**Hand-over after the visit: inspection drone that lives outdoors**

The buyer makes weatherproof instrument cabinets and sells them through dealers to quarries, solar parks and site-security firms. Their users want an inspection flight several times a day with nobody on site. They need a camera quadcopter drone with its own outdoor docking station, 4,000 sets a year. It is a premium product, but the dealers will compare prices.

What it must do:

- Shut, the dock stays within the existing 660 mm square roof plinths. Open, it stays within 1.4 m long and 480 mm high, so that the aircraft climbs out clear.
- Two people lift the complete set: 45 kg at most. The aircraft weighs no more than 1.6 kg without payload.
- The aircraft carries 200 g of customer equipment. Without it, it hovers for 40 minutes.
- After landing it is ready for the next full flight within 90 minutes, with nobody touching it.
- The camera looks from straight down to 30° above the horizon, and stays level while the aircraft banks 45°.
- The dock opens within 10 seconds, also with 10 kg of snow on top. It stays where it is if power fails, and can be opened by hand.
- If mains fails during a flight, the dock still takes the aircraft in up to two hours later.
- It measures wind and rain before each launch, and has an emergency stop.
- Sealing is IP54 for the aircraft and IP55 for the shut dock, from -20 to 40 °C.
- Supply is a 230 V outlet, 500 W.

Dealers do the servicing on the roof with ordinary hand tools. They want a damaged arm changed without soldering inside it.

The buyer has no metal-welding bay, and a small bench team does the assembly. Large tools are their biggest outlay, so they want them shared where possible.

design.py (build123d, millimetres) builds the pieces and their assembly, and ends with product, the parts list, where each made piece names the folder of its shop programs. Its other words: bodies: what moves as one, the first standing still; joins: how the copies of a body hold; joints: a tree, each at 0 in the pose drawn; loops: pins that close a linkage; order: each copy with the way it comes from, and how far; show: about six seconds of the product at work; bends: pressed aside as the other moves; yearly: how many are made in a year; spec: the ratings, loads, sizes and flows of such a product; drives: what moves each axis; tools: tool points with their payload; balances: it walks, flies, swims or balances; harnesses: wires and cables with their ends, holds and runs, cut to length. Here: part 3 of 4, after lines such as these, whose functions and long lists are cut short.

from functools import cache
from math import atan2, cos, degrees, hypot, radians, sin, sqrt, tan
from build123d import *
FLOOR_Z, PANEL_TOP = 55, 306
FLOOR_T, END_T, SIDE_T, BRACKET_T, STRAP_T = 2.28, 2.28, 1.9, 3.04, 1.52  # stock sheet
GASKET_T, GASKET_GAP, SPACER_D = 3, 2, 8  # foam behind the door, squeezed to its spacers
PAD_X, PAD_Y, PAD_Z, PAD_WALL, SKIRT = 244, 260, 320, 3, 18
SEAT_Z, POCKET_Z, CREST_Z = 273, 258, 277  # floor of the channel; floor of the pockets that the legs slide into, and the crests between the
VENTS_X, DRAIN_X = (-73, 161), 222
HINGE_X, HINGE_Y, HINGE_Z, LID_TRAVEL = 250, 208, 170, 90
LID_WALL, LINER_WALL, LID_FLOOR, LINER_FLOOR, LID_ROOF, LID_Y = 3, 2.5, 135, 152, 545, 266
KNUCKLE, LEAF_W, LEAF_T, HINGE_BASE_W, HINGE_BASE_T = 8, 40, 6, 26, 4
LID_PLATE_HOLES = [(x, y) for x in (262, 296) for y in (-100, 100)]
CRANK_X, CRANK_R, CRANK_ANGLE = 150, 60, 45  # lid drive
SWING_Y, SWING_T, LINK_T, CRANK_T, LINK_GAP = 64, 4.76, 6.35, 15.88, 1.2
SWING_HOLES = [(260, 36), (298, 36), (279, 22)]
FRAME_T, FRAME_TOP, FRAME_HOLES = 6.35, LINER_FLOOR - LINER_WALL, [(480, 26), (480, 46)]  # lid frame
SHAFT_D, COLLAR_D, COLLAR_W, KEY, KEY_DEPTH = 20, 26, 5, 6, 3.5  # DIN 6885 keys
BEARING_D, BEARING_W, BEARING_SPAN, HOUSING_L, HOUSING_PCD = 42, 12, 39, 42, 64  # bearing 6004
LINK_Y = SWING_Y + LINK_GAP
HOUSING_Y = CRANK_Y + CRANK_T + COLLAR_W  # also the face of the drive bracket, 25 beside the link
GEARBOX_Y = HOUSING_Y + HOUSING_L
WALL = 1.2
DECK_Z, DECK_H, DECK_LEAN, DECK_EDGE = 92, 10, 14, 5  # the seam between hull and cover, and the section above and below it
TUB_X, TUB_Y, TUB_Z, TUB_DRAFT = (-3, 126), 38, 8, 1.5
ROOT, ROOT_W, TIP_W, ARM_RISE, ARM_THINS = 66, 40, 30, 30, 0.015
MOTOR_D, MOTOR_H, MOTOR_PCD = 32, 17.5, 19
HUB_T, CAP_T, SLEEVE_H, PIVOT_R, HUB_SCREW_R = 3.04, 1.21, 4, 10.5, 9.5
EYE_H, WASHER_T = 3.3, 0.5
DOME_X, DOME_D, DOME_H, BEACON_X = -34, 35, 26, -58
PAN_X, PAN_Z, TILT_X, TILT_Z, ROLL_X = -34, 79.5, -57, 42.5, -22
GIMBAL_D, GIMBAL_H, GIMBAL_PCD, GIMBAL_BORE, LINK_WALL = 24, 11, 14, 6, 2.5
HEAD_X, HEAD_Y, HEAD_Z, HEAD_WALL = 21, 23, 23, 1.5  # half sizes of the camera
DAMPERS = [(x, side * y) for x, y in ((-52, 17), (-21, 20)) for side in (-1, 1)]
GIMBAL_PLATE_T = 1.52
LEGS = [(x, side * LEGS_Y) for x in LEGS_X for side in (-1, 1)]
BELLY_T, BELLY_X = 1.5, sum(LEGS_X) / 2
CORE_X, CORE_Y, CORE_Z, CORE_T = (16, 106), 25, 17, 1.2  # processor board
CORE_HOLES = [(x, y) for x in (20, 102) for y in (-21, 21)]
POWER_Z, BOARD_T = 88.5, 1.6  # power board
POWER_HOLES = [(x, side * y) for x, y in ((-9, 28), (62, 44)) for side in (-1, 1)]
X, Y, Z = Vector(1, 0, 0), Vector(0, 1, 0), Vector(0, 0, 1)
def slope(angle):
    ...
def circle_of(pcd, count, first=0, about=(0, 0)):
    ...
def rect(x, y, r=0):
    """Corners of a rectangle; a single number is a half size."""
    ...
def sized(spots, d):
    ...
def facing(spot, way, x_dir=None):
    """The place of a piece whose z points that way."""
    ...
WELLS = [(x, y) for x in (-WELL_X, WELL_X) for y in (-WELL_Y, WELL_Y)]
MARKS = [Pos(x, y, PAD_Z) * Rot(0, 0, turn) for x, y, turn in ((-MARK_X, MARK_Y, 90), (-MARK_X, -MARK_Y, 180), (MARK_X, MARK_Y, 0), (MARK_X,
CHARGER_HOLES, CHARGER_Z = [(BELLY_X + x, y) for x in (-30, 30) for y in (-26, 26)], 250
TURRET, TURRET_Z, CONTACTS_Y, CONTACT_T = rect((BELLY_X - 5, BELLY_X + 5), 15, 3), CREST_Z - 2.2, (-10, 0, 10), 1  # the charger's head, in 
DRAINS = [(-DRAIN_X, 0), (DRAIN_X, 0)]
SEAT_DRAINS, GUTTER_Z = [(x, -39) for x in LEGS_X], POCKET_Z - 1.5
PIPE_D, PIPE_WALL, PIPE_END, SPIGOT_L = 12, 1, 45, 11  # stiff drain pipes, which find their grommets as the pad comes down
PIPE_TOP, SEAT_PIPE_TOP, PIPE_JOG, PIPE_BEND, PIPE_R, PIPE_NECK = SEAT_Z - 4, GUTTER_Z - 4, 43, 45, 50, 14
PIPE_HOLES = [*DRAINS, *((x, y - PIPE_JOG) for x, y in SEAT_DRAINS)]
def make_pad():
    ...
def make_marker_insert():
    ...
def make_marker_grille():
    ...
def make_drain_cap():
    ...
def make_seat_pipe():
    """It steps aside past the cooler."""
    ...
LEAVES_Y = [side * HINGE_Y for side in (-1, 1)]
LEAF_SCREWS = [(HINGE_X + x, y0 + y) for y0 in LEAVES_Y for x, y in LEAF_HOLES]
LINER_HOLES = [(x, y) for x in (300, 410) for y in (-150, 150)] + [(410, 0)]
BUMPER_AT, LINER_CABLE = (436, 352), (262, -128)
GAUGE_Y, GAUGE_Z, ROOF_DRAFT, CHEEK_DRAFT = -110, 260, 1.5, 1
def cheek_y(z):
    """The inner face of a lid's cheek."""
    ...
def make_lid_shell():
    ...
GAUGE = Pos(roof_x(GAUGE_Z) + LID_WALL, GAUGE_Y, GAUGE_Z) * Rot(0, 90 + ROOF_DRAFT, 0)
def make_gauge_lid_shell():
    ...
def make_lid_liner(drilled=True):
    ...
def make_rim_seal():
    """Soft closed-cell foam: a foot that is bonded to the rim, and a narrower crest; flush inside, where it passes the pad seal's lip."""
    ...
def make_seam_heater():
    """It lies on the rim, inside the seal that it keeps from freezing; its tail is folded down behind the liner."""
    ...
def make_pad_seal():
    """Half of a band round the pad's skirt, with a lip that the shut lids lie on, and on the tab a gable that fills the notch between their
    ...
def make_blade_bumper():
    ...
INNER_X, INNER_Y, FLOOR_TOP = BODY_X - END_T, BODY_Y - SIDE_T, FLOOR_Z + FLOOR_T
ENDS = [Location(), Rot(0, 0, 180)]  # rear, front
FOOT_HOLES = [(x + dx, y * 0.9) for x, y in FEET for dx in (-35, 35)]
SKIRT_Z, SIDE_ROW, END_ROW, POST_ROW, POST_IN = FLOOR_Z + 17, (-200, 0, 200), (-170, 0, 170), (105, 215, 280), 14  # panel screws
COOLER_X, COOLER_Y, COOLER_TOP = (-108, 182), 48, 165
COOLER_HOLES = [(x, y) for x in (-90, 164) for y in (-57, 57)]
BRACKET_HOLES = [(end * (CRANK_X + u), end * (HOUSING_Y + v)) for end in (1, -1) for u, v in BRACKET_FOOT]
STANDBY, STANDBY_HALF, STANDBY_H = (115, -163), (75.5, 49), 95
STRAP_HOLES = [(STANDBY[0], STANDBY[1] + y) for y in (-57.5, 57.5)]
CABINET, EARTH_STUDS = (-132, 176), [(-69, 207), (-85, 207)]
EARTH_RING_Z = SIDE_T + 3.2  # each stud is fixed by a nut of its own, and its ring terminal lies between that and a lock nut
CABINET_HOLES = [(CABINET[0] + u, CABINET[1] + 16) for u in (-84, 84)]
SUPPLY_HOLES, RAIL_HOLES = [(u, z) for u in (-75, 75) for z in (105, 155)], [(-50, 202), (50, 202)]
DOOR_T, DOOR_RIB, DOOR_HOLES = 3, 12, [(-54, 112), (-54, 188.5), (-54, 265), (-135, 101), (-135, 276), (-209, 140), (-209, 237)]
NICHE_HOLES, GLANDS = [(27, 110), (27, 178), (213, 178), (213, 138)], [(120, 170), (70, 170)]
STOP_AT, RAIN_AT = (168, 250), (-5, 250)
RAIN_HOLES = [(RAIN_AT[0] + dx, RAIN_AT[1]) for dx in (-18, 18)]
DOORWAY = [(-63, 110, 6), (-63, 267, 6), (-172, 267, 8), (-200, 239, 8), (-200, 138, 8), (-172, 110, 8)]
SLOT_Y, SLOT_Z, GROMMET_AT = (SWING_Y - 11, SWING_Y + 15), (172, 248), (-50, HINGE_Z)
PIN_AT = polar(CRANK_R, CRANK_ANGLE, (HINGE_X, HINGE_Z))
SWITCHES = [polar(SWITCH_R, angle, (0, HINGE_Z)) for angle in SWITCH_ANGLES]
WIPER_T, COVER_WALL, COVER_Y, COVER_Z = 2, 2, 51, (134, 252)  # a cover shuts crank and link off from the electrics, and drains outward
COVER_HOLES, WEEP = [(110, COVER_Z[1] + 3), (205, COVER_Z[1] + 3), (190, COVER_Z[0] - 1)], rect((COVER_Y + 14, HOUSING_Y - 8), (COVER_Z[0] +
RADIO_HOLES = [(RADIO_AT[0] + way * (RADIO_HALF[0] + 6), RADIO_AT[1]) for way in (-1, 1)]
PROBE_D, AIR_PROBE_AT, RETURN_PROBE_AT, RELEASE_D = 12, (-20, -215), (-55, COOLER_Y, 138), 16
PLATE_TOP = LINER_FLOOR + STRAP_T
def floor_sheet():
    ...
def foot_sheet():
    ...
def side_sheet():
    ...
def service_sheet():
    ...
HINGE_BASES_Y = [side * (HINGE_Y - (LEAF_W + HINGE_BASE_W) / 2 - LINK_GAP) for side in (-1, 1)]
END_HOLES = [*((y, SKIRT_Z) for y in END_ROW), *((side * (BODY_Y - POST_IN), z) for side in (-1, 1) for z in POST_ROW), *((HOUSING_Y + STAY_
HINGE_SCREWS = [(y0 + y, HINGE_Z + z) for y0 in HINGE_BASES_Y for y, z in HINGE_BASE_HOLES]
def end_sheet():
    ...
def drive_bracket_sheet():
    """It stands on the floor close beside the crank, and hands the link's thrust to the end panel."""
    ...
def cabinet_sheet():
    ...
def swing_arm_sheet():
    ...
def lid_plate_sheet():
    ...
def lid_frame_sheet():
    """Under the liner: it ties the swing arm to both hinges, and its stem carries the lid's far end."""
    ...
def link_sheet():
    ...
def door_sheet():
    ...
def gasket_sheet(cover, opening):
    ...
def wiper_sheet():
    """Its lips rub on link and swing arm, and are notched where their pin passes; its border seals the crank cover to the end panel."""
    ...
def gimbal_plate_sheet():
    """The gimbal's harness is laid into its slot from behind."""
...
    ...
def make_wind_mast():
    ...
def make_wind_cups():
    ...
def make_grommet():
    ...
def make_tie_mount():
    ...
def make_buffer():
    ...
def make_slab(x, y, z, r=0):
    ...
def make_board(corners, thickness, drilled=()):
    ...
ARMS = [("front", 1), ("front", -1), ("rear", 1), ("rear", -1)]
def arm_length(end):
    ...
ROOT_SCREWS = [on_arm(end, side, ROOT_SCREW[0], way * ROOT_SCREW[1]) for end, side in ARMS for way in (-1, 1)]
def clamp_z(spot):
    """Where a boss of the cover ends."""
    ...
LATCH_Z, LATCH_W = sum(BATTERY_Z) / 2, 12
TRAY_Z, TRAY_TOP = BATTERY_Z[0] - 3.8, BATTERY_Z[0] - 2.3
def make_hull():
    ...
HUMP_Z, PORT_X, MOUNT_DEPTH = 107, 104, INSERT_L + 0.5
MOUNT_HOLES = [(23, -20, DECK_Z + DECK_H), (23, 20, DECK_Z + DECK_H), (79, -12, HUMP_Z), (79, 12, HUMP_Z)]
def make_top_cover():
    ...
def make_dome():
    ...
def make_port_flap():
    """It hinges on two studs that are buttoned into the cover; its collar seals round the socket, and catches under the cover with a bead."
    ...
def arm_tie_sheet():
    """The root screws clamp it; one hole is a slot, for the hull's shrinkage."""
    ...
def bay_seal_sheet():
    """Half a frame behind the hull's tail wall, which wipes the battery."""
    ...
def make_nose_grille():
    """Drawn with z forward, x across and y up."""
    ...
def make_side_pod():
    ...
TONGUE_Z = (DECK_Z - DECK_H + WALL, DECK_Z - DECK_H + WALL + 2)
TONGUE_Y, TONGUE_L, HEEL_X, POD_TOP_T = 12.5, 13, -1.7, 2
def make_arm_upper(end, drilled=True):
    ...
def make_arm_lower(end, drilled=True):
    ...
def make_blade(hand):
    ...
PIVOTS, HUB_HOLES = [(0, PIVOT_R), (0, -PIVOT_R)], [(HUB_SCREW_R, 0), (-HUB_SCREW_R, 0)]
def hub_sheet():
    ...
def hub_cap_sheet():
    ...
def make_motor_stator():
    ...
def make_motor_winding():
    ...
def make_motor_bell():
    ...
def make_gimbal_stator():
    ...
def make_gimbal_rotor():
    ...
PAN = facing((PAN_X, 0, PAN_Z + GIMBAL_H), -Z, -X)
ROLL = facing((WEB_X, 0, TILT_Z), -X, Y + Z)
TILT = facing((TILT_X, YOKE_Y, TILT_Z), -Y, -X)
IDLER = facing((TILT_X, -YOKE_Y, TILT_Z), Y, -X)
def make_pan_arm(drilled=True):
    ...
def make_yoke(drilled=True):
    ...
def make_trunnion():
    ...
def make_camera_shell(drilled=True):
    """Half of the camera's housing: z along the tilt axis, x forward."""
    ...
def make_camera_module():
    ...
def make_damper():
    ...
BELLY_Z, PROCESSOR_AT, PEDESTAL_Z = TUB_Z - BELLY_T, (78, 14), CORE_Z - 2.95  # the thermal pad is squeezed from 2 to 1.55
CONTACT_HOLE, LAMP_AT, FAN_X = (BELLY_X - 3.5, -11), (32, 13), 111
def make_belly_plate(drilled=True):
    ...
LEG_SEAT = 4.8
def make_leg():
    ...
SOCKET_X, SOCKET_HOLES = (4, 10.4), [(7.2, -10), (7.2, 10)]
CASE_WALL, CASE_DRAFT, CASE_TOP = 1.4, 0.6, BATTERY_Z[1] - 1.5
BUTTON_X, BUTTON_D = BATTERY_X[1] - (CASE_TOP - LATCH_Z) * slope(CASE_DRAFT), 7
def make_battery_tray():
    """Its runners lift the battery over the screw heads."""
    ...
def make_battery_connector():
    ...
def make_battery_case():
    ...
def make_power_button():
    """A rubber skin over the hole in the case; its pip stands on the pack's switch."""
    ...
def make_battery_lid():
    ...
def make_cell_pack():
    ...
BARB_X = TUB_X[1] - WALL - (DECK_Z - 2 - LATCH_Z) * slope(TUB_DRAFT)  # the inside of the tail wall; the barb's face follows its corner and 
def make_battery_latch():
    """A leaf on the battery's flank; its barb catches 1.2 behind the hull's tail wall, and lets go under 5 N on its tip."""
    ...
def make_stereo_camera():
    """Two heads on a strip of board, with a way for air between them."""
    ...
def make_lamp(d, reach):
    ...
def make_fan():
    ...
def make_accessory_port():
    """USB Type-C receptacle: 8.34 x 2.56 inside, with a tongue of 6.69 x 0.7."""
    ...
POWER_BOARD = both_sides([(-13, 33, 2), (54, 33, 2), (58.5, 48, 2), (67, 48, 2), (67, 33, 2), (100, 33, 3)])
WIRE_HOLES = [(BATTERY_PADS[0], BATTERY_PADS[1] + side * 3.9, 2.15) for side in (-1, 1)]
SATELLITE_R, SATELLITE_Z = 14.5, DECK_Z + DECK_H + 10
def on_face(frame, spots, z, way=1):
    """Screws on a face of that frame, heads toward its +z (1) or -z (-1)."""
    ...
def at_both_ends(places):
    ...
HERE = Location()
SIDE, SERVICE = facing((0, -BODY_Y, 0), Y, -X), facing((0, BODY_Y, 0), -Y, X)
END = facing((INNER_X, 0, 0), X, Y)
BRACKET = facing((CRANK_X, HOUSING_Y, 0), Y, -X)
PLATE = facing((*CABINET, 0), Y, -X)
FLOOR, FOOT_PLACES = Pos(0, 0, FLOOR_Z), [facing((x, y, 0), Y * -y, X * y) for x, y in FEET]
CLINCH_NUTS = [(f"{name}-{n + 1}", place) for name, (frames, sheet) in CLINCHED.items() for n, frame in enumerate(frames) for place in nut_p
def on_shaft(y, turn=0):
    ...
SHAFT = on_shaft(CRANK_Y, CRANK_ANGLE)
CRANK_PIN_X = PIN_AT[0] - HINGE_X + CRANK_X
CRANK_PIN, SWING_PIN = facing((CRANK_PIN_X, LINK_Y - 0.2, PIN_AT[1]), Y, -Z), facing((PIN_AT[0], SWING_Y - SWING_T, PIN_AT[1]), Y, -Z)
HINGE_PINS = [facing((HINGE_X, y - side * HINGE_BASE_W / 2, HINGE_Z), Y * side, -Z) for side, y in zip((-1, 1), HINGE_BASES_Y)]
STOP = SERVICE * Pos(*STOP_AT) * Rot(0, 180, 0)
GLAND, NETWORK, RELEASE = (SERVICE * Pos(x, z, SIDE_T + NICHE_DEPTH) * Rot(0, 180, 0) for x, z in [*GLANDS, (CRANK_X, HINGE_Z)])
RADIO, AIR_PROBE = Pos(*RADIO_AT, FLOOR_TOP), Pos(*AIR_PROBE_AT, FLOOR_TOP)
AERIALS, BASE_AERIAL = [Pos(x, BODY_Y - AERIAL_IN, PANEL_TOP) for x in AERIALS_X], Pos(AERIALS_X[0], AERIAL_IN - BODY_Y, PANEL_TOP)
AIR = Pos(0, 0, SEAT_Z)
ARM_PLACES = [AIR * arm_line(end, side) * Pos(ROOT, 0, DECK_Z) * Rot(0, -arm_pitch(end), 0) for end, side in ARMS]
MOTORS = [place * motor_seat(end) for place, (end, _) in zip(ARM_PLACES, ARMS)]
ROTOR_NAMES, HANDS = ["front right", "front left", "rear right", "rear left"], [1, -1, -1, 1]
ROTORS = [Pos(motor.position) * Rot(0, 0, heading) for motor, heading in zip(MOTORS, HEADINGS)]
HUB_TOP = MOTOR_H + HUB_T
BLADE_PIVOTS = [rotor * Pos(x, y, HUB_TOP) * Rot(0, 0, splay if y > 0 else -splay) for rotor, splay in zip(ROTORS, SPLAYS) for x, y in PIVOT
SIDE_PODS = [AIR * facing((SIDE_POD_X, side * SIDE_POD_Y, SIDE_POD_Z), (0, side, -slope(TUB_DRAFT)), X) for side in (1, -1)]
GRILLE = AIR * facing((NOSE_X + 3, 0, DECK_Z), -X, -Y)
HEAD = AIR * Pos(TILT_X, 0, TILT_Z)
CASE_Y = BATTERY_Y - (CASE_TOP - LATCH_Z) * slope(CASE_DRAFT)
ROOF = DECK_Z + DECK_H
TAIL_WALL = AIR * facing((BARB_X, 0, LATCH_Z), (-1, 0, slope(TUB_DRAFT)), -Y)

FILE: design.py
LATCHES = [AIR * Pos(BARB_X, side * CASE_Y, LATCH_Z) * Rot(90 - side * (90 + CASE_DRAFT), 0, 0) * Rot(0, side * TUB_DRAFT, 0) * Pos(-BARB_X, 0, 0) for side in (1, -1)]

PLACES = {
    "Floor": [FLOOR],
    "Foot": FOOT_PLACES,
    "Clinch nut": [place for _, place in CLINCH_NUTS],
    "Foot screw": on_face(HERE, FOOT_HOLES, FLOOR_TOP),
    "Side panel": [SIDE],
    "Service panel": [SERVICE],
    "Side screw": at_both_ends(on_face(SIDE, [(u, SKIRT_Z) for u in SIDE_ROW], 0, -1)),
    "End panel": at_both_ends([END]),
    "End screw": at_both_ends(on_face(END, END_HOLES, END_T)),
    "Slot wiper": at_both_ends([END * Pos(0, 0, -WIPER_T)]),
    "Grommet": at_both_ends([END * Pos(*GROMMET_AT)]),
    "Tie mount": [facing((160, -COOLER_Y, 152), -Y, X), facing((-92, COOLER_Y, 152), Y, -X), *at_both_ends([Pos(345, LINER_CABLE[1], LID_FLOOR + LID_WALL)]), *at_both_ends([BRACKET * Pos(10, 232, BRACKET_T) * Rot(0, 0, 180)])],
    "Lid buffer": at_both_ends(on_face(END, [(y, LID_FLOOR + 1.5) for y in (-120, 120)], END_T, -1)),
    "Door gasket": [SERVICE * Pos(0, 0, -GASKET_T)],
    "Gasket spacer": on_face(SERVICE, DOOR_HOLES, 0, -1),
    "Service door": [SERVICE * Pos(0, 0, -GASKET_GAP - DOOR_T)],
    "Door screw": on_face(SERVICE, DOOR_HOLES, -GASKET_GAP - DOOR_T, -1),
    "Entry box": [SERVICE * Pos(0, 0, SIDE_T)],
    "Entry box screw": on_face(SERVICE, NICHE_HOLES, 0, -1),
    "Entry box nut": on_face(SERVICE, NICHE_HOLES, SIDE_T + 2.5),
    "Cable gland": [GLAND],
    "Cable gland cap": [GLAND * facing((0, -ELBOW_R, ELBOW_R + 2), -Y)],
    "Network socket": [NETWORK],
    "Network plug": [NETWORK],
    "Gland nut": [place * Pos(0, 0, -7.5) for place in (GLAND, NETWORK)],
    "Rear release plug": [RELEASE],
    "Front release plug": on_face(SIDE, [(CRANK_X, HINGE_Z)], 0, -1),
    "Emergency stop body": [STOP],
    "Emergency stop button": [STOP],
    "Emergency stop nut": [STOP * Pos(0, 0, -SIDE_T - 6)],
    "Rain gauge": [SERVICE * Pos(*RAIN_AT) * Rot(0, 180, 0)],
    "Rain gauge screw": on_face(SERVICE, RAIN_HOLES, -3, -1),
    "Cooling unit": [HERE],
    "Cooler screw": on_face(HERE, COOLER_HOLES, FLOOR_TOP + 3),
    "Climate probe": [facing(RETURN_PROBE_AT, Y, X), AIR_PROBE],
    "Probe nut": on_face(FLOOR, [AIR_PROBE_AT], 0, -1),
    "Return duct": [Pos(VENTS_X[0], 0, 0)],
    "Supply duct": [Pos(VENTS_X[1], 0, 0)],
    "Dock controller board": [Pos(CONTROLLER_AT)],
    "Controller screw": on_face(Pos(CONTROLLER_AT), CONTROLLER_HOLES, BOARD_T),
    "Ground radio": [RADIO],
    "Radio screw": on_face(HERE, RADIO_HOLES, FLOOR_TOP + 2),
    "Dock aerial": AERIALS,
    "Aerial nut": [place * Pos(0, 0, -SIDE_T - 3.2) for place in AERIALS],
    "RTK base receiver": [BASE_AERIAL],
    "Receiver nut": [BASE_AERIAL * Pos(0, 0, -SIDE_T - 6)],
    "Standby battery": [Pos(*STANDBY, FLOOR_TOP)],
    "Battery retainer": [Pos(*STANDBY, FLOOR_TOP + STANDBY_H)],
    "Hold-down screw": on_face(HERE, STRAP_HOLES, FLOOR_TOP + STANDBY_H + EAR_Z[1]),
    "Hold-down nut": on_face(FLOOR, STRAP_HOLES, 0, -1),
    "Cabinet plate": [PLATE],
    "Cabinet screw": on_face(HERE, CABINET_HOLES, FLOOR_TOP + SIDE_T),
    "Power supply": [PLATE],
    "Supply screw": on_face(PLATE, SUPPLY_HOLES, SIDE_T),
    "Circuit breaker": [PLATE * Pos(0, 0, SIDE_T)],
    "Rail screw": on_face(PLATE, RAIL_HOLES, SIDE_T + 1),
    "Earth screw": on_face(PLATE, EARTH_STUDS, 0, -1),
    "Earth nut": on_face(PLATE, EARTH_STUDS, SIDE_T),
    "Earth lock nut": on_face(PLATE, EARTH_STUDS, EARTH_RING_Z + 0.8),
    "Landing pad": [HERE],
    "Pad seal": ENDS,
    "Pad screw": on_face(HERE, WELLS, PANEL_TOP + PAD_WALL),
    "Marker insert": MARKS[:2],
    "Marker grille": MARKS[2:],
    "Drain cap": [Pos(x, y, SEAT_Z) for x, y in DRAINS],
    "Drain pipe": [Pos(x, y, PIPE_END) for x, y in DRAINS],
    "Seat pipe": [Pos(x, y, SEAT_PIPE_TOP) for x, y in SEAT_DRAINS],
    "Pipe grommet": on_face(HERE, PIPE_HOLES, FLOOR_TOP),
    "Charger": [HERE],
    "Charger screw": on_face(HERE, CHARGER_HOLES, CHARGER_Z - 3, -1),
    "Drive bracket": at_both_ends([BRACKET]),
    "Bracket screw": on_face(HERE, BRACKET_HOLES, FLOOR_TOP + BRACKET_T),
    "Bearing housing": at_both_ends([on_shaft(HOUSING_Y)]),
    "Housing screw": at_both_ends(on_face(on_shaft(HOUSING_Y), circle_of(HOUSING_PCD, 4, 45), 0, -1)),
    "Shaft bearing outer ring": at_both_ends([on_shaft(HOUSING_Y), on_shaft(HOUSING_Y + BEARING_SPAN - BEARING_W)]),
    "Shaft bearing inner ring": at_both_ends([on_shaft(HOUSING_Y), on_shaft(HOUSING_Y + BEARING_SPAN - BEARING_W)]),
    "Lid gearmotor": at_both_ends([on_shaft(GEARBOX_Y)]),
    "Lid gearmotor output": at_both_ends([on_shaft(GEARBOX_Y, CRANK_ANGLE)]),
    "Lid shaft": at_both_ends([SHAFT]),
    "Gear key": at_both_ends([SHAFT * facing((SHAFT_D / 2 - KEY_DEPTH, 0, sum(GEAR_KEY) / 2), X, Z)]),
    "Crank key": at_both_ends([SHAFT]),
    "Shaft circlip": at_both_ends([SHAFT * Pos(0, 0, CIRCLIP_AT + 0.05)]),
    "Crank": at_both_ends([SHAFT]),
    "Crank washer": at_both_ends([SHAFT * Pos(0, 0, -END_WASHER_T)]),
    "Crank screw": at_both_ends(on_face(SHAFT, [(0, 0)], -END_WASHER_T, -1)),
    "End switch": at_both_ends(on_face(BRACKET, SWITCHES, -4)),
    "End switch nut": at_both_ends(on_face(BRACKET, SWITCHES, -4)),
    "End switch lock nut": at_both_ends(on_face(BRACKET, SWITCHES, BRACKET_T)),
    "Link": at_both_ends([facing((CRANK_PIN_X, LINK_Y, PIN_AT[1]), Y, X)]),
    "Link bush": at_both_ends([facing((CRANK_PIN_X, LINK_Y + LINK_T, PIN_AT[1]), Y), facing((PIN_AT[0], LINK_Y, PIN_AT[1]), -Y)]),
    "Crank pin": at_both_ends([CRANK_PIN]),
    "Crank pin clip": at_both_ends([CRANK_PIN * Pos(0, 0, CRANK_GRIP + 0.05)]),
    "Crank cover": ENDS,
    "Crank cover screw": at_both_ends(on_face(BRACKET, [(CRANK_X - x, z) for x, z in COVER_HOLES], BRACKET_T)),
    "Swing pin": at_both_ends([SWING_PIN]),
    "Swing pin clip": at_both_ends([SWING_PIN * Pos(0, 0, SWING_GRIP + 0.05)]),
    "Hinge base": at_both_ends([Pos(HINGE_X, y, HINGE_Z) for y in HINGE_BASES_Y]),
    "Hinge screw": at_both_ends(on_face(END, HINGE_SCREWS, END_T + HINGE_BASE_T)),
    "Hinge pin": at_both_ends(HINGE_PINS),
    "Hinge pin clip": at_both_ends([pin * Pos(0, 0, HINGE_GRIP + 0.05) for pin in HINGE_PINS]),
    "Hinge leaf": at_both_ends([Pos(HINGE_X, y, HINGE_Z) for y in LEAVES_Y]),
    "Hinge bush": at_both_ends([facing((HINGE_X, y - way * LEAF_W / 2, HINGE_Z), Y * -way) for y in LEAVES_Y for way in (1, -1)]),
    "Leaf screw": at_both_ends(on_face(HERE, LEAF_SCREWS, FRAME_TOP + LEAF_T)),
    "Rear lid shell": ENDS[:1],
    "Front lid shell": ENDS[1:],
    "Lid frame": at_both_ends([Pos(0, 0, FRAME_TOP - FRAME_T)]),
    "Frame washer": at_both_ends(on_face(HERE, FRAME_HOLES, FRAME_TOP)),
    "Frame screw": at_both_ends(on_face(HERE, FRAME_HOLES, FRAME_TOP + 2)),
    "Lid liner": ENDS,
    "Liner spacer": at_both_ends(on_face(HERE, SWING_HOLES, FRAME_TOP)),
    "Liner screw": at_both_ends(on_face(HERE, LINER_HOLES, LINER_FLOOR) + on_face(HERE, LID_PLATE_HOLES, PLATE_TOP)),
    "Rim seal": ENDS,
    "Seam heater": ENDS,
    "Blade bumper": at_both_ends([facing((BUMPER_AT[0], side * cheek_y(BUMPER_AT[1]), BUMPER_AT[1]), (0, -side, slope(CHEEK_DRAFT)), X) * Rot(0, 0, 0 if side > 0 else 88) for side in (1, -1)]),
    "Lid plate": at_both_ends([Pos(0, 0, LINER_FLOOR)]),
    "Swing arm": at_both_ends([facing((0, SWING_Y, 0), -Y, X)]),
    "Swing arm screw": at_both_ends(on_face(HERE, SWING_HOLES, PLATE_TOP + SWING_T)),
    "Wind gauge mast": [ENDS[1] * GAUGE],
    "Wind gauge cups": [ENDS[1] * GAUGE],
    "Wind gauge nut": [ENDS[1] * GAUGE * Pos(0, 0, -LID_WALL - 5)],
    "Hull": [AIR],
    "Top cover": [AIR],
    "Root screw": on_face(AIR, ROOT_SCREWS, DECK_Z - DECK_H - 0.5, -1),
    "Root washer": on_face(AIR, ROOT_SCREWS, DECK_Z - DECK_H, -1),
    "Root insert": [AIR * facing((*spot, clamp_z(spot)), -Z) for spot in ROOT_SCREWS],
    "Mount insert": [AIR * Pos(spot) for spot in MOUNT_HOLES],
    "Arm tie": [AIR * Pos(0, 0, TONGUE_Z[1])],
    "Bay seal": [TAIL_WALL, TAIL_WALL * Rot(0, 0, 180)],
    "Tail mesh": [TAIL_WALL * Pos(0, 21 - LATCH_Z)],
    "Antenna dome": [AIR * Pos(DOME_X, 0, ROOF)],
    "Satellite board": [AIR * Pos(DOME_X, 0, SATELLITE_Z)],
    "Patch antenna": [AIR * Pos(DOME_X, 0, SATELLITE_Z + 1)],
    "Beacon": [AIR * Pos(BEACON_X, 0, ROOF - WALL)],
    "Accessory port": [AIR * Pos(PORT_X, 0, HUMP_Z - WALL)],
    "Port flap": [AIR * Pos(PORT_X, 0, HUMP_Z)],
    "Nose grille": [GRILLE],
    "Nose mesh": [GRILLE],
    "Side pod": SIDE_PODS,
    "Stereo camera": [GRILLE, *(pod * Pos(0, 0, 11 - WALL) for pod in SIDE_PODS), AIR * facing((BELLY_X, 0, TUB_Z), -Z, X)],
    "Front arm upper shell": ARM_PLACES[:2],
    "Front arm lower shell": ARM_PLACES[:2],
    "Rear arm upper shell": ARM_PLACES[2:],
    "Rear arm lower shell": ARM_PLACES[2:],
    "Arm lamp": [place * Pos(arm_length(end), 0, WALL - 12) * Rot(180, 0, 0) for place, (end, _) in zip(ARM_PLACES, ARMS)],
    "Radio antenna": [place * facing((80, 0, WALL - DECK_H + 80 * ARM_THINS), (-ARM_THINS, 0, 1), (1, 0, ARM_THINS)) for place in ARM_PLACES],
    "Motor stator": MOTORS,
    "Motor winding": MOTORS,
    "Motor bearing": [motor * Pos(0, 0, z) for motor in MOTORS for z in (2, 9.5)],
    "Motor bell": ROTORS,
    "Motor screw": [place for motor in MOTORS for place in on_face(motor, circle_of(MOTOR_PCD, 4, 45), -POD_TOP_T, -1)],
    "Propeller hub": [rotor * Pos(0, 0, MOTOR_H) for rotor in ROTORS],
    "Hub screw, thread lock": [place for rotor in ROTORS for place in on_face(rotor, HUB_HOLES, HUB_TOP)],
    "Pivot sleeve": BLADE_PIVOTS,
    "Pivot washer": BLADE_PIVOTS,
    "Propeller blade CCW": [pivot * Pos(0, 0, WASHER_T) for k, pivot in enumerate(BLADE_PIVOTS) if HANDS[k // 2] > 0],
    "Propeller blade CW": [pivot * Pos(0, 0, WASHER_T) for k, pivot in enumerate(BLADE_PIVOTS) if HANDS[k // 2] < 0],
    "Hub cap": [rotor * Pos(0, 0, HUB_TOP + SLEEVE_H) for rotor in ROTORS],
    "Pivot screw, thread lock": [pivot * Pos(0, 0, SLEEVE_H + CAP_T) for pivot in BLADE_PIVOTS],
    "Gimbal damper": [AIR * Pos(x, y, DECK_Z - DECK_H + WALL) for x, y in DAMPERS],
    "Gimbal plate": [AIR * Pos(0, 0, PAN_Z + GIMBAL_H)],
    "Gimbal motor stator": [AIR * motor for motor in (PAN, ROLL, TILT)],
    "Gimbal motor rotor": [AIR * motor for motor in (PAN, ROLL, TILT)],
    "Stator screw": [place for motor, t in ((PAN, GIMBAL_PLATE_T), (ROLL, LINK_WALL), (TILT, LINK_WALL), (IDLER, LINK_WALL)) for place in on_face(AIR * motor, circle_of(GIMBAL_PCD, 3), -t, -1)],
    "Rotor screw": [place for motor in (PAN, ROLL) for place in on_face(AIR * motor, circle_of(GIMBAL_PCD, 3), GIMBAL_H + LINK_WALL)],
    "Camera screw": on_face(AIR * TILT, circle_of(GIMBAL_PCD, 3), GIMBAL_H + HEAD_WALL),
    "Pan arm": [AIR],
    "Roll yoke": [AIR],
    "Tilt trunnion": [AIR * IDLER],
    "Tilt bearing outer ring": [AIR * IDLER * Pos(0, 0, GIMBAL_H)],
    "Tilt bearing inner ring": [AIR * IDLER * Pos(0, 0, GIMBAL_H)],
    "Camera shell": [HEAD * facing((0, 0, 0), Y * side, -X) for side in (1, -1)],
    "Camera module": [HEAD],
    "Belly plate": [AIR],
    "Landing leg": [AIR * Pos(x, y, 0) for x, y in LEGS],
    "Leg screw": on_face(AIR, LEGS, LEG_SEAT, -1),
    "Charging contacts": [AIR * Pos(BELLY_X, 0, BELLY_Z)],
    "Landing lamp": [AIR * facing((*LAMP_AT, TUB_Z), -Z, X)],
    "Cooling fan": [AIR * facing((FAN_X, 0, TUB_Z + 10), X, Y)],
    "Processor board": [AIR * Pos(0, 0, CORE_Z)],
    "Processor": [AIR * Pos(*PROCESSOR_AT, CORE_Z)],
    "Thermal pad": [AIR * Pos(*PROCESSOR_AT, PEDESTAL_Z)],
    "Processor board screw": on_face(AIR, CORE_HOLES, CORE_Z + CORE_T),
    "Power board": [AIR * Pos(0, 0, POWER_Z)],
    "Power board screw": on_face(AIR, POWER_HOLES, POWER_Z + BOARD_T),
    "Battery tray": [AIR],
    "Tray screw": on_face(AIR, LEGS, TRAY_TOP),
    "Battery connector": [AIR],
    "Connector screw": on_face(AIR, SOCKET_HOLES, TRAY_Z, -1),
    "Battery case": [AIR],
    "Battery lid": [AIR],
    "Flight battery cells": [AIR],
    "Battery latch": LATCHES,
    "Power button": [AIR * facing((BUTTON_X, 0, LATCH_Z), (1, 0, -slope(CASE_DRAFT)))],
    "Latch pad": [latch * Pos(BARB_X + 0.7, 0, 0) for latch in LATCHES],
}

# ---------------------------------------------------------------- assembly
def placed(name, piece):
    return [place * piece for place in PLACES[name]]


if __name__ == "__main__":
    assembly = Compound(children=[
        *placed("Floor", make_sheet(floor_sheet())),  # Floor
        *placed("Foot", make_sheet(foot_sheet())),  # Foot
        *placed("Clinch nut", make_clinch_nut(4)),  # Clinch nut
        *placed("Foot screw", make_screw("button", 4, 8)),  # Foot screw
        *placed("Side panel", make_sheet(side_sheet())),  # Side panel
        *placed("Service panel", make_sheet(service_sheet())),  # Service panel
        *placed("Side screw", make_screw("button", 4, 8)),  # Side screw
        *placed("End panel", make_sheet(end_sheet())),  # End panel
        *placed("End screw", make_screw("button", 4, 8)),  # End screw
        *placed("Slot wiper", make_sheet(wiper_sheet())),  # Slot wiper
        *placed("Grommet", make_grommet()),  # Grommet
        *placed("Tie mount", make_tie_mount()),  # Tie mount
        *placed("Lid buffer", make_buffer()),  # Lid buffer
        *placed("Door gasket", make_sheet(gasket_sheet(door_sheet(), DOORWAY))),  # Door gasket
        *placed("Gasket spacer", make_ring(4.3, SPACER_D, GASKET_GAP)),  # Gasket spacer
        *placed("Service door", make_door()),  # Service door
        *placed("Door screw", make_screw("button", 4, 10)),  # Door screw
        *placed("Entry box", make_entry_box()),  # Entry box
        *placed("Entry box screw", make_screw("button", 4, 8)),  # Entry box screw
        *placed("Entry box nut", make_nut(4, 7, 3.2)),  # Entry box nut
        *placed("Cable gland", make_gland()),  # Cable gland
        *placed("Cable gland cap", make_gland_cap()),  # Cable gland cap
        *placed("Network socket", make_network_socket()),  # Network socket
        *placed("Network plug", make_network_plug()),  # Network plug
        *placed("Gland nut", make_nut(20, 26, 5)),  # Gland nut
        *placed("Rear release plug", make_blanking_plug(2.5)),  # Rear release plug
        *placed("Front release plug", make_blanking_plug(SIDE_T)),  # Front release plug
        *placed("Emergency stop body", make_stop_body()),  # Emergency stop body
        *placed("Emergency stop button", make_stop_head()),  # Emergency stop button
        *placed("Emergency stop nut", make_nut(22, 28, 6)),  # Emergency stop nut
        *placed("Rain gauge", make_rain_gauge()),  # Rain gauge
        *placed("Rain gauge screw", make_screw("button", 4, 8)),  # Rain gauge screw
        *placed("Cooling unit", make_cooler()),  # Cooling unit
        *placed("Cooler screw", make_screw("button", 4, 8)),  # Cooler screw

        *placed("Climate probe", make_stud_unit(PROBE_D, 24, 17, 8)),  # Climate probe
        *placed("Probe nut", make_nut(PROBE_D, 18, 6)),  # Probe nut
        *placed("Return duct", make_duct(0)),  # Return duct
        *placed("Supply duct", make_duct(1)),  # Supply duct
        *placed("Dock controller board", make_board(CONTROLLER, BOARD_T, sized(CONTROLLER_HOLES + JACK_PEGS, 3.2))),  # Dock controller board
        *placed("Controller screw", make_screw("button", 3, 6)),  # Controller screw
        *placed("Ground radio", make_radio()),  # Ground radio
        *placed("Radio screw", make_screw("button", 4, 8)),  # Radio screw
        *placed("Dock aerial", make_stud_unit(6, 9, 11, 48)),  # Dock aerial
        *placed("Aerial nut", make_nut(6, 10, 3.2)),  # Aerial nut
        *placed("RTK base receiver", make_stud_unit(PROBE_D, 11, 36, 30)),  # RTK base receiver
        *placed("Receiver nut", make_nut(PROBE_D, 18, 6)),  # Receiver nut
        *placed("Standby battery", make_standby_battery()),  # Standby battery
        *placed("Battery retainer", make_battery_retainer()),  # Battery retainer
        *placed("Hold-down screw", make_screw("cap", 5, 90)),  # Hold-down screw
        *placed("Hold-down nut", make_clinch_nut(5)),  # Hold-down nut
        *placed("Cabinet plate", make_sheet(cabinet_sheet())),  # Cabinet plate
        *placed("Cabinet screw", make_screw("button", 4, 8)),  # Cabinet screw
        *placed("Power supply", make_power_supply()),  # Power supply
        *placed("Supply screw", make_screw("button", 4, 8)),  # Supply screw
        *placed("Circuit breaker", make_breaker()),  # Circuit breaker
        *placed("Rail screw", make_screw("button", 4, 6)),  # Rail screw
        *placed("Earth screw", make_screw("button", 4, 12)),  # Earth screw
        *placed("Earth nut", make_nut(4, 7, 3.2)),  # Earth nut
        *placed("Earth lock nut", make_nut(4, 7, 5)),  # Earth lock nut
        *placed("Landing pad", make_pad()),  # Landing pad
        *placed("Pad seal", make_pad_seal()),  # Pad seal
        *placed("Pad screw", make_screw("button", 4, 8)),  # Pad screw
        *placed("Marker insert", make_marker_insert()),  # Marker insert
        *placed("Marker grille", make_marker_grille()),  # Marker grille
        *placed("Drain cap", make_drain_cap()),  # Drain cap
        *placed("Drain pipe", make_ring(PIPE_D - 2 * PIPE_WALL, PIPE_D, PIPE_TOP - PIPE_END)),  # Drain pipe
        *placed("Seat pipe", make_seat_pipe()),  # Seat pipe
        *placed("Pipe grommet", make_pipe_grommet()),  # Pipe grommet
        *placed("Charger", make_charger()),  # Charger
        *placed("Charger screw", make_screw("tapping", 4.2, 13)),  # Charger screw
        *placed("Drive bracket", make_sheet(drive_bracket_sheet())),  # Drive bracket
        *placed("Bracket screw", make_screw("button", 4, 8)),  # Bracket screw
        *placed("Bearing housing", make_bearing_housing()),  # Bearing housing
        *placed("Housing screw", make_screw("button", 5, 50)),  # Housing screw
        *placed("Shaft bearing outer ring", make_ring(27.1, BEARING_D, BEARING_W)),  # Shaft bearing outer ring
        *placed("Shaft bearing inner ring", make_ring(SHAFT_D, 27, BEARING_W)),  # Shaft bearing inner ring
        *placed("Lid gearmotor", make_gearmotor()),  # Lid gearmotor
        *placed("Lid gearmotor output", make_worm_wheel_hub()),  # Lid gearmotor output
        *placed("Lid shaft", make_lid_shaft()),  # Lid shaft
        *placed("Gear key", make_parallel_key_key()),  # Gear key
        *placed("Crank key", make_crank_key()),  # Crank key
        *placed("Shaft circlip", make_external_circlip_ring()),  # Shaft circlip
        *placed("Crank", make_crank()),  # Crank
        *placed("Crank washer", make_ring(6.4, 25, END_WASHER_T)),  # Crank washer
        *placed("Crank screw", make_screw("cap", 6, 12)),  # Crank screw
        *placed("End switch", make_end_switch()),  # End switch
        *placed("End switch nut", make_nut(8, 13, 4)),  # End switch nut
        *placed("End switch lock nut", make_nut(8, 13, 4)),  # End switch lock nut
        *placed("Link", make_sheet(link_sheet())),  # Link
        *placed("Link bush", make_flanged_bush_bush()),  # Link bush
        *placed("Crank pin", make_pin(CRANK_GRIP)),  # Crank pin
        *placed("Crank pin clip", make_clip(7, 14, 0.9, 5.9)),  # Crank pin clip
        *placed("Crank cover", make_crank_cover()),  # Crank cover
        *placed("Crank cover screw", make_screw("tapping", 4.2, 13)),  # Crank cover screw
        *placed("Swing pin", make_pin(SWING_GRIP)),  # Swing pin
        *placed("Swing pin clip", make_clip(7, 14, 0.9, 5.9)),  # Swing pin clip
        *placed("Hinge base", make_hinge_base()),  # Hinge base
        *placed("Hinge screw", make_screw("button", 4, 10)),  # Hinge screw
        *placed("Hinge pin", make_pin(HINGE_GRIP)),  # Hinge pin
        *placed("Hinge pin clip", make_clip(7, 14, 0.9, 5.9)),  # Hinge pin clip
        *placed("Hinge leaf", make_hinge_leaf()),  # Hinge leaf
        *placed("Hinge bush", make_flanged_bush_bush()),  # Hinge bush
        *placed("Leaf screw", make_screw("button", 4, 12)),  # Leaf screw
        *placed("Rear lid shell", make_lid_shell()),  # Rear lid shell
        *placed("Front lid shell", make_gauge_lid_shell()),  # Front lid shell
        *placed("Lid frame", make_sheet(lid_frame_sheet())),  # Lid frame
        *placed("Frame washer", make_ring(5.3, 15, 2)),  # Frame washer
        *placed("Frame screw", make_screw("tapping", 4.2, 13)),  # Frame screw
        *placed("Liner spacer", make_ring(5.3, 10, LINER_WALL)),  # Liner spacer
        *placed("Lid liner", make_lid_liner()),  # Lid liner
        *placed("Liner screw", make_screw("tapping", 4.2, 13)),  # Liner screw
        *placed("Rim seal", make_rim_seal()),  # Rim seal
        *placed("Seam heater", make_seam_heater()),  # Seam heater
        *placed("Blade bumper", make_blade_bumper()),  # Blade bumper
        *placed("Lid plate", make_sheet(lid_plate_sheet())),  # Lid plate
        *placed("Swing arm", make_sheet(swing_arm_sheet())),  # Swing arm
        *placed("Swing arm screw", make_screw("button", 5, 16)),  # Swing arm screw
        *placed("Wind gauge mast", make_wind_mast()),  # Wind gauge mast
        *placed("Wind gauge cups", make_wind_cups()),  # Wind gauge cups
        *placed("Wind gauge nut", make_nut(20, 26, 5)),  # Wind gauge nut
        *placed("Hull", make_hull()),  # Hull
        *placed("Top cover", make_top_cover()),  # Top cover
        *placed("Root screw", make_screw("button", 2.5, 10)),  # Root screw
        *placed("Root washer", make_ring(2.7, 6, 0.5)),  # Root washer
        *placed("Root insert", make_insert()),  # Root insert
        *placed("Mount insert", make_insert()),  # Mount insert
        *placed("Arm tie", make_sheet(arm_tie_sheet())),  # Arm tie
        *placed("Bay seal", make_sheet(bay_seal_sheet())),  # Bay seal
        *placed("Tail mesh", make_slab(19, 8.5, (0, 0.2), 1)),  # Tail mesh
        *placed("Antenna dome", make_dome()),  # Antenna dome
        *placed("Satellite board", make_board(rect(SATELLITE_R, SATELLITE_R, SATELLITE_R), 1)),  # Satellite board
        *placed("Patch antenna", make_slab(9, 9, (0, 8), 3)),  # Patch antenna
        *placed("Beacon", make_lamp(7, 5)),  # Beacon
        *placed("Accessory port", make_accessory_port()),  # Accessory port
        *placed("Port flap", make_port_flap()),  # Port flap
        *placed("Nose grille", make_nose_grille()),  # Nose grille
        *placed("Nose mesh", make_slab(17.9, 5, (-0.2, 0), 0.5)),  # Nose mesh
        *placed("Side pod", make_side_pod()),  # Side pod
        *placed("Stereo camera", make_stereo_camera()),  # Stereo camera
        *placed("Front arm upper shell", make_arm_upper("front")),  # Front arm upper shell
        *placed("Front arm lower shell", make_arm_lower("front")),  # Front arm lower shell
        *placed("Rear arm upper shell", make_arm_upper("rear")),  # Rear arm upper shell
        *placed("Rear arm lower shell", make_arm_lower("rear")),  # Rear arm lower shell
        *placed("Arm lamp", make_lamp(10, 2.6)),  # Arm lamp
        *placed("Radio antenna", make_slab(20, 4, (0, 0.4), 1)),  # Radio antenna
        *placed("Motor stator", make_motor_stator()),  # Motor stator
        *placed("Motor winding", make_motor_winding()),  # Motor winding
        *placed("Motor bearing", make_ring(4, 9, 4)),  # Motor bearing
        *placed("Motor bell", make_motor_bell()),  # Motor bell
        *placed("Motor screw", make_screw("button", 2.5, 5)),  # Motor screw
        *placed("Propeller hub", make_sheet(hub_sheet())),  # Propeller hub
        *placed("Hub screw, thread lock", make_screw("button", 2.5, 6)),  # Hub screw, thread lock
        *placed("Pivot sleeve", make_ring(2.7, 4, SLEEVE_H)),  # Pivot sleeve
        *placed("Pivot washer", make_ring(4.3, 9, WASHER_T)),  # Pivot washer
        *placed("Propeller blade CCW", make_blade(1)),  # Propeller blade CCW
        *placed("Propeller blade CW", make_blade(-1)),  # Propeller blade CW
        *placed("Hub cap", make_sheet(hub_cap_sheet())),  # Hub cap
        *placed("Pivot screw, thread lock", make_screw("button", 2.5, 8)),  # Pivot screw, thread lock
        *placed("Gimbal damper", make_damper()),  # Gimbal damper
        *placed("Gimbal plate", make_sheet(gimbal_plate_sheet())),  # Gimbal plate
        *placed("Gimbal motor stator", make_gimbal_stator()),  # Gimbal motor stator
        *placed("Gimbal motor rotor", make_gimbal_rotor()),  # Gimbal motor rotor
        *placed("Stator screw", make_screw("pan", 2, 5)),  # Stator screw
        *placed("Rotor screw", make_screw("pan", 2, 5)),  # Rotor screw
        *placed("Camera screw", make_screw("pan", 2, 4)),  # Camera screw
        *placed("Pan arm", make_pan_arm()),  # Pan arm
        *placed("Roll yoke", make_yoke()),  # Roll yoke
        *placed("Tilt trunnion", make_trunnion()),  # Tilt trunnion
        *placed("Tilt bearing outer ring", make_ring(4.4, 7, 3)),  # Tilt bearing outer ring
        *placed("Tilt bearing inner ring", make_ring(3, 4.3, 3)),  # Tilt bearing inner ring
        *placed("Camera shell", make_camera_shell()),  # Camera shell
        *placed("Camera module", make_camera_module()),  # Camera module
        *placed("Belly plate", make_belly_plate()),  # Belly plate
        *placed("Landing leg", make_leg()),  # Landing leg
        *placed("Leg screw", make_screw("tapping", 2.2, 13)),  # Leg screw
        *placed("Charging contacts", make_slab(8, 16, (-CONTACT_T, 0), 2)),  # Charging contacts
        *placed("Landing lamp", make_lamp(7, 2.6)),  # Landing lamp
        *placed("Cooling fan", make_fan()),  # Cooling fan
        *placed("Processor board", make_board(rect(CORE_X, CORE_Y, 3), CORE_T, sized(CORE_HOLES, 2.2))),  # Processor board
        *placed("Processor", make_slab(7, 7, (-1.4, 0))),  # Processor
        *placed("Thermal pad", make_slab(6.5, 6.5, (0, 2))),  # Thermal pad
        *placed("Processor board screw", make_screw("pan", 2, 5)),  # Processor board screw
        *placed("Power board", make_board(POWER_BOARD, BOARD_T, sized(POWER_HOLES, 2.4) + WIRE_HOLES)),  # Power board
        *placed("Power board screw", make_screw("tapping", 2.2, 6.5)),  # Power board screw
        *placed("Battery tray", make_battery_tray()),  # Battery tray
        *placed("Tray screw", make_screw("tapping", 2.2, 6.5)),  # Tray screw
        *placed("Battery connector", make_battery_connector()),  # Battery connector
        *placed("Connector screw", make_screw("pan", 2, 5)),  # Connector screw
        *placed("Battery case", make_battery_case()),  # Battery case
        *placed("Battery lid", make_battery_lid()),  # Battery lid
        *placed("Flight battery cells", make_cell_pack()),  # Flight battery cells
        *placed("Battery latch", make_battery_latch()),  # Battery latch
        *placed("Power button", make_power_button()),  # Power button
        *placed("Latch pad", make_slab(1.5, (0, 2), (-LATCH_W / 2, LATCH_W / 2))),  # Latch pad
    ])


# ---------------------------------------------------------------- pieces
def made(folder, material, finish, **more):
    return {"folder": folder, "material": material, "finish": finish, **more}


def bought(name, finish="steel", **more):
    return {"bought": name, "finish": finish, **more}


def tapped(spots, d, pitch, start, end):
    return [{"male": False, "d": d, "pitch": pitch, "from": [x, y, start], "to": [x, y, end]} for x, y in spots]


def male(d, pitch, start, end):
    return [{"male": True, "d": d, "pitch": pitch, "from": [0, 0, start], "to": [0, 0, end]}]


GREY, WHITE, BLACK, LINING, RUBBER, FOAM = "#c9cfdf plastic", "#f0eef6 plastic", "black plastic", "#7d88a8 plastic", "black rubber", "dark grey foam"
WHITE_PAINT, DARK_PAINT, GIMBAL_PAINT = "#f0eef6 paint", "dark grey paint", "#aab0bf paint"
STAINLESS, BLACK_STEEL, ANODISED = "stainless steel", "blackened steel", "black anodised aluminium"
MOTOR = "brushless outrunner motor 2607, 620 KV, 12 slots, 14 magnets, shaft 4 in two 684 bearings"
GIMBAL_MOTOR = "hollow-shaft brushless gimbal motor 24 x 11, 15 V, with two bearings, magnetic encoder, serial driver and socket"
GEARMOTOR = "planetary and worm gear motor 24 V 30 W, 700:1, 14 N m, self-locking, with Hall encoder, suppression and manual release"
WIND_GAUGE = "cup anemometer, 10-30 V"
STOP_UNIT = "emergency stop button 22 mm, 40 mm head, twist release, 1 NC, with guard"
COOLER_THREADS = [*tapped([(CONTROLLER_AT[0] + x, y) for x, y in CONTROLLER_HOLES], 3, 0.5, CONTROLLER_AT[2], CONTROLLER_AT[2] - 7),
                  {"male": False, "d": PROBE_D, "pitch": 1, "from": list(RETURN_PROBE_AT), "to": list(Vector(RETURN_PROBE_AT) - Y * 10)}]
# Machine screws go in with medium thread locker, but for the earth studs and those in the polycarbonate door
PIECES = {
    "Floor": made("floor", "galvanised steel DX51D", "zinc steel"),
    "Foot": made("foot", "galvanised steel DX51D", DARK_PAINT),
    "Clinch nut": bought("CLINCH M4", "zinc steel"),
    "Foot screw": bought("ISO7380 M4x8", STAINLESS),
    "Side panel": made("side_panel", "galvanised steel DX51D", WHITE_PAINT),
    "Service panel": made("service_panel", "galvanised steel DX51D", WHITE_PAINT),
    "Side screw": bought("ISO7380 M4x8", STAINLESS),
    "End panel": made("end_panel", "galvanised steel DX51D", WHITE_PAINT),
    "End screw": bought("ISO7380 M4x8", STAINLESS),
    "Slot wiper": made("slot_wiper", "rubber EPDM", RUBBER),
    "Grommet": bought("rubber grommet for a 12 mm hole, 12 x 8", RUBBER, material="rubber EPDM", grams=1),
    "Tie mount": bought("self-adhesive cable tie mount 19 x 19", BLACK, material="PA6", grams=0.7),
    "Lid buffer": bought("FOOT 12x5", RUBBER),
    "Door gasket": made("door_gasket", "foam", FOAM),
    "Gasket spacer": bought("aluminium round spacer M4 x 2, plain, outside 8", "aluminium", material="aluminium 6061-T6", grams=0.2),
    "Service door": made("service_door", "PC V0", "#35322f plastic"),
    "Door screw": bought("ISO7380 M4x10", STAINLESS),
    "Entry box": made("entry_box", "PC V0", WHITE),
    "Entry box screw": bought("ISO7380 M4x8", STAINLESS),
    "Entry box nut": bought("ISO4032 M4", STAINLESS),
    "Cable gland": bought("elbow cable gland M20, IP68", BLACK, material="PA6", grams=22, threads=male(20, 1.5, 0, -10)),
    "Cable gland cap": bought("elbow cable gland M20, IP68", BLACK, material="PA6", grams=4),
    "Network socket": bought("RJ45 panel coupler M20, IP67", BLACK, material="PA6", grams=16, threads=male(20, 1.5, 0, -SOCKET_L) + male(16, 1, SOCKET_NOSE, SOCKET_NOSE + 5)),
    "Network plug": bought("field-wired RJ45 elbow plug with coupling ring, IP67", BLACK, material="PA6", grams=24, threads=tapped([(0, 0)], 16, 1, SOCKET_NOSE, SOCKET_NOSE + 5)),
    "Gland nut": bought("gland lock nut M20 x 1.5", BLACK, material="PA6", grams=3, threads=tapped([(0, 0)], 20, 1.5, 0, 5)),
    "Rear release plug": bought("rubber blanking plug for a 16 mm hole in 2.5 mm", "#f0eef6 rubber", material="rubber EPDM", grams=1),
    "Front release plug": bought("rubber blanking plug for a 16 mm hole in 2 mm", "#f0eef6 rubber", material="rubber EPDM", grams=1),
    "Emergency stop body": bought(STOP_UNIT, "yellow plastic", material="PA6", grams=45, threads=male(22, 1.5, 0, -14)),
    "Emergency stop button": bought(STOP_UNIT, "red plastic", material="PA6", grams=14),
    "Emergency stop nut": bought("panel nut M22 x 1.5", BLACK, material="PA6", grams=4, threads=tapped([(0, 0)], 22, 1.5, 0, 6)),
    "Rain gauge": bought("piezo rain gauge 10-30 V with pulse output", WHITE, material="ASA", grams=120),
    "Rain gauge screw": bought("ISO7380 M4x8", STAINLESS),
    "Cooling unit": bought("reversible thermoelectric air cooler 24 V 120 W with blowers, drain and thermal cut-out", "aluminium", material="aluminium 6063-T6", grams=2900, threads=COOLER_THREADS),
    "Cooler screw": bought("ISO7380 M4x8", STAINLESS),
    "Climate probe": bought("temperature and humidity probe M12, I2C, 3.3 V", BLACK, material="PA6", grams=8, threads=male(PROBE_D, 1, 0, -24)),
    "Probe nut": bought("ISO4035 M12x1", STAINLESS),
    "Return duct": made("return_duct", "foam", FOAM),
    "Supply duct": made("supply_duct", "foam", FOAM),
    "Dock controller board": made("dock_board", "FR4", "green plastic"),
    "Controller screw": bought("ISO7380 M3x6", STAINLESS),
    "Ground radio": bought("2.4 and 5.8 GHz video and control radio with mission computer, two Ethernet ports and USB, 9-30 V 8 W", ANODISED, material="aluminium 6063-T6", grams=190),
    "Radio screw": bought("ISO7380 M4x8", STAINLESS),
    "Dock aerial": bought("stud-mount stub antenna 2.4 and 5.8 GHz with coax lead", BLACK, material="ABS", grams=9, threads=male(6, 1, 0, -9)),
    "Aerial nut": bought("ISO4035 M6", STAINLESS),
    "RTK base receiver": bought("stud-mount RTK satellite receiver with dual-band antenna, USB, 5 V 0.6 W", BLACK, material="ABS", grams=34, threads=male(PROBE_D, 1, 0, -11)),
    "Receiver nut": bought("ISO4035 M12x1", STAINLESS),
    "Standby battery": bought("sealed lead-acid battery 12 V 12 Ah, 151 x 98 x 95", BLACK, material="ABS", grams=3500),
    "Battery retainer": made("battery_retainer", "PC-ABS V0", BLACK),
    "Hold-down screw": bought("ISO4762 M5x90", STAINLESS),
    "Hold-down nut": bought("CLINCH M5", "zinc steel"),
    "Cabinet plate": made("cabinet_plate", "galvanised steel DX51D", "zinc steel"),
    "Cabinet screw": bought("ISO7380 M4x8", STAINLESS),
    "Power supply": bought("enclosed power supply 100-240 V to 24 V 500 W, 21 A, fused", "aluminium", material="aluminium 5052-H32", grams=950, threads=tapped(SUPPLY_HOLES, 4, 0.7, 0, -8)),
    "Supply screw": bought("ISO7380 M4x8", STAINLESS),
    "Circuit breaker": bought("two-pole circuit breaker 230 V 6 A and surge protector on a 35 mm rail", "light grey plastic", material="PA6 V0", grams=420),
    "Rail screw": bought("ISO7380 M4x6", STAINLESS),
    "Earth screw": bought("ISO7380 M4x12", STAINLESS),
    "Earth nut": bought("ISO4032 M4", STAINLESS),
    "Earth lock nut": bought("ISO10511 M4", STAINLESS),
    "Landing pad": made("landing_pad", "ASA", "#8e9bbd plastic"),
    "Pad seal": made("pad_seal", "rubber EPDM", "#66719a rubber"),
    "Pad screw": bought("ISO7380 M4x8", STAINLESS),
    "Marker insert": made("marker_insert", "ASA", WHITE),
    "Marker grille": made("marker_grille", "ASA", WHITE),
    "Drain cap": made("drain_cap", "rubber EPDM", "#2c3550 rubber"),
    "Drain pipe": made("drain_pipe", "aluminium 6063-T6", "aluminium"),
    "Seat pipe": made("seat_pipe", "aluminium 6063-T6", "aluminium"),
    "Pipe grommet": bought("rubber grommet with a conical mouth, for a 16 mm hole and a 12 mm pipe", RUBBER, material="rubber EPDM", grams=2),
    "Charger": bought("potted CC/CV lithium charger 24 V to 16.8 V 8 A with three 10 A spring pins, live only on a sensed pack", BLACK, material="aluminium A380", grams=190),
    "Charger screw": bought("TAPPING 4.2x13", STAINLESS),
    "Drive bracket": made("drive_bracket", "galvanised steel DX51D", "zinc steel"),
    "Bracket screw": bought("ISO7380 M4x8", STAINLESS),
    "Bearing housing": made("bearing_housing", "aluminium 6061-T6", "aluminium"),
    "Housing screw": bought("ISO7380 M5x50", STAINLESS),
    "Shaft bearing outer ring": bought("BEARING 6004"),
    "Shaft bearing inner ring": bought("BEARING 6004"),
    "Lid gearmotor": bought(GEARMOTOR, DARK_PAINT, material="aluminium A380", grams=1150, threads=tapped(circle_of(HOUSING_PCD, 4, 45), 5, 0.8, 0, 10)),
    "Lid gearmotor output": bought(GEARMOTOR, "steel", material="steel C45", grams=230),
    "Lid shaft": made("lid_shaft", "steel C45", BLACK_STEEL),
    "Gear key": bought("parallel key DIN6885 A 6 x 6 x 32, steel C45", "steel", material="steel C45", grams=9),
    "Crank key": bought("parallel key DIN6885 AB 6 x 6 x 15, steel C45", "steel", material="steel C45", grams=4),
    "Shaft circlip": bought("shaft circlip DIN 471 20 x 1.2, groove 19 x 1.3", BLACK_STEEL, material="spring steel", grams=1.3, flexible=True),
    "Crank": made("crank", "structural steel S355", "zinc steel"),
    "Crank washer": bought("thick shaft-end washer M6, 25 x 3, zinc steel", "zinc steel", material="mild steel S235", grams=11),
    "Crank screw": bought("ISO4762 M6x12", STAINLESS),
    "End switch": bought("inductive proximity switch M8, flush, 10-30 V, NPN", STAINLESS, material="stainless steel 303", grams=12, threads=male(8, 1, 0, SWITCH_L)),
    "End switch nut": bought("ISO4035 M8x1", STAINLESS),
    "End switch lock nut": bought("ISO4035 M8x1", STAINLESS),
    "Link": made("link", "stainless steel 304", STAINLESS),
    "Link bush": bought("flanged plain bush 8 x 10 x 5.5, flange 15, plastic", BLACK, material="filled pa6 with solid lubricant", grams=0.37),
    "Crank pin": made("crank_pin", "stainless steel 304", STAINLESS),
    "Crank pin clip": bought("DIN6799 7", STAINLESS),
    "Crank cover": made("crank_cover", "PC-ABS V0", BLACK),
    "Crank cover screw": bought("TAPPING 4.2x13", STAINLESS),
    "Swing pin": made("swing_pin", "stainless steel 304", STAINLESS),
    "Swing pin clip": bought("DIN6799 7", STAINLESS),
    "Hinge base": made("hinge_base", "aluminium 6063-T6", ANODISED),
    "Hinge screw": bought("ISO7380 M4x10", STAINLESS),
    "Hinge pin": made("hinge_pin", "stainless steel 304", STAINLESS),
    "Hinge pin clip": bought("DIN6799 7", STAINLESS),
    "Hinge leaf": made("hinge_leaf", "aluminium 6063-T6", ANODISED),
    "Hinge bush": bought("flanged plain bush 8 x 10 x 5.5, flange 15, plastic", BLACK, material="filled pa6 with solid lubricant", grams=0.37),
    "Leaf screw": bought("ISO7380 M4x12", STAINLESS),
    "Rear lid shell": made("rear_lid_shell", "ASA", WHITE, inside=LINING),
    "Front lid shell": made("front_lid_shell", "ASA", WHITE, inside=LINING),
    "Lid frame": made("lid_frame", "aluminium 6061-T6", "aluminium"),
    "Frame washer": bought("thick washer DIN 7349 M5, 15 x 2, stainless", STAINLESS, material="stainless steel 304", grams=2.4),
    "Frame screw": bought("TAPPING 4.2x13", STAINLESS),
    "Liner spacer": bought("spacer sleeve 5.3 x 10 x 2.5, stainless", STAINLESS, material="stainless steel 303", grams=1.1),
    "Lid liner": made("lid_liner", "ASA", "#454b60 plastic"),
    "Liner screw": bought("TAPPING 4.2x13", BLACK_STEEL),
    "Rim seal": made("rim_seal", "foam", "#3c4256 rubber"),
    "Seam heater": bought("self-limiting foil heating strip 24 V 12 W", "#b5482f plastic", material="PET", grams=9),
    "Blade bumper": made("blade_bumper", "rubber EPDM", "white rubber"),
    "Lid plate": made("lid_plate", "galvanised steel DX51D", "#50546a paint"),
    "Swing arm": made("swing_arm", "stainless steel 304", STAINLESS),
    "Swing arm screw": bought("ISO7380 M5x16", STAINLESS),
    "Wind gauge mast": bought(WIND_GAUGE, WHITE, material="ASA", grams=140, threads=male(20, 1.5, 0, -9)),
    "Wind gauge cups": bought(WIND_GAUGE, WHITE, material="ASA", grams=22),
    "Wind gauge nut": bought("gland lock nut M20 x 1.5", BLACK, material="PA6", grams=3, threads=tapped([(0, 0)], 20, 1.5, 0, 5)),
    "Hull": made("hull", "ASA", GREY),
    "Top cover": made("top_cover", "ASA", GREY),
    "Root screw": bought("ISO7380 M2.5x10", STAINLESS),
    "Root washer": bought("ISO7089 M2.5", STAINLESS),
    "Root insert": bought("INSERT M2.5x4", "brass"),
    "Mount insert": bought("INSERT M2.5x4", BLACK_STEEL),
    "Arm tie": made("arm_tie", "aluminium 5052-H32", ANODISED),
    "Bay seal": made("bay_seal", "foam", FOAM),
    "Tail mesh": bought("self-adhesive water-repellent vent mesh 38 x 17", BLACK, material="PET", grams=0.1),
    "Antenna dome": made("antenna_dome", "ASA", GREY),
    "Satellite board": made("satellite_board", "FR4", BLACK),
    "Patch antenna": bought("stacked dual-band ceramic GNSS patch antenna 18 x 18 x 8", "#d9b99b plastic", material="ceramic", grams=10),
    "Beacon": bought("white LED beacon 5 V 0.5 W with lens", "clear", material="PC", grams=0.6),
    "Accessory port": bought("sealed USB-C socket with leads", STAINLESS, material="PA6", grams=1.2),
    "Port flap": made("port_flap", "rubber EPDM", "#c9cfdf rubber"),
    "Nose grille": made("nose_grille", "ASA", GREY),
    "Nose mesh": bought("self-adhesive water-repellent vent mesh 36 x 10", BLACK, material="PET", grams=0.05),
    "Side pod": made("side_pod", "ASA", GREY),
    "Stereo camera": bought("fisheye stereo camera module, USB, 5 V 0.6 W", BLACK, material="PC", grams=5),
    "Front arm upper shell": made("front_arm_upper", "PA6-GF30", GREY),
    "Front arm lower shell": made("front_arm_lower", "PA6-GF30", GREY),
    "Rear arm upper shell": made("rear_arm_upper", "PA6-GF30", GREY),
    "Rear arm lower shell": made("rear_arm_lower", "PA6-GF30", GREY),
    "Arm lamp": bought("LED position lamp 5 V 0.2 W with lens", "clear", material="PC", grams=0.6),
    "Radio antenna": bought("flexible printed antenna 2.4 and 5.8 GHz, 40 x 8", BLACK, material="PET", grams=0.3),
    "Motor stator": bought(MOTOR, ANODISED, material="aluminium 6061-T6", grams=17, threads=tapped(circle_of(MOTOR_PCD, 4, 45), 2.5, 0.45, 0, 3.5)),
    "Motor winding": bought(MOTOR, "copper", material="copper", grams=11),
    "Motor bearing": bought(MOTOR, "steel", material="bearing steel 100Cr6", grams=1),
    "Motor bell": bought(MOTOR, ANODISED, material="aluminium 6061-T6", grams=22, threads=tapped(HUB_HOLES, 2.5, 0.45, MOTOR_H, MOTOR_H - 3.2)),
    "Motor screw": bought("ISO7380 M2.5x5", BLACK_STEEL),
    "Propeller hub": made("propeller_hub", "aluminium 5052-H32", ANODISED),
    "Hub screw, thread lock": bought("ISO7380 M2.5x6", STAINLESS),
    "Pivot sleeve": bought("spacer sleeve 2.7 x 4 x 4, stainless", STAINLESS, material="stainless steel 303", grams=0.2),
    "Pivot washer": bought("ptfe washer M4, 4.3 x 9 x 0.5", WHITE, material="PTFE", grams=0.05),
    "Propeller blade CCW": made("blade_ccw", "PA6-GF30", "#303136 plastic"),
    "Propeller blade CW": made("blade_cw", "PA6-GF30", "#303136 plastic"),
    "Hub cap": made("hub_cap", "stainless spring steel 301", BLACK_STEEL),
    "Pivot screw, thread lock": bought("ISO7380 M2.5x8", STAINLESS),
    "Gimbal damper": made("gimbal_damper", "silicone", RUBBER),
    "Gimbal plate": made("gimbal_plate", "aluminium 5052-H32", ANODISED),
    "Gimbal motor stator": bought(GIMBAL_MOTOR, GIMBAL_PAINT, material="aluminium 6061-T6", grams=9, threads=tapped(circle_of(GIMBAL_PCD, 3), 2, 0.4, 0, 4.5)),
    "Gimbal motor rotor": bought(GIMBAL_MOTOR, GIMBAL_PAINT, material="aluminium 6061-T6", grams=7, threads=tapped(circle_of(GIMBAL_PCD, 3), 2, 0.4, GIMBAL_H, GIMBAL_H - 2.75)),
    "Stator screw": bought("ISO7045 M2x5", BLACK_STEEL),
    "Rotor screw": bought("ISO7045 M2x5", BLACK_STEEL),
    "Camera screw": bought("ISO7045 M2x4", BLACK_STEEL),
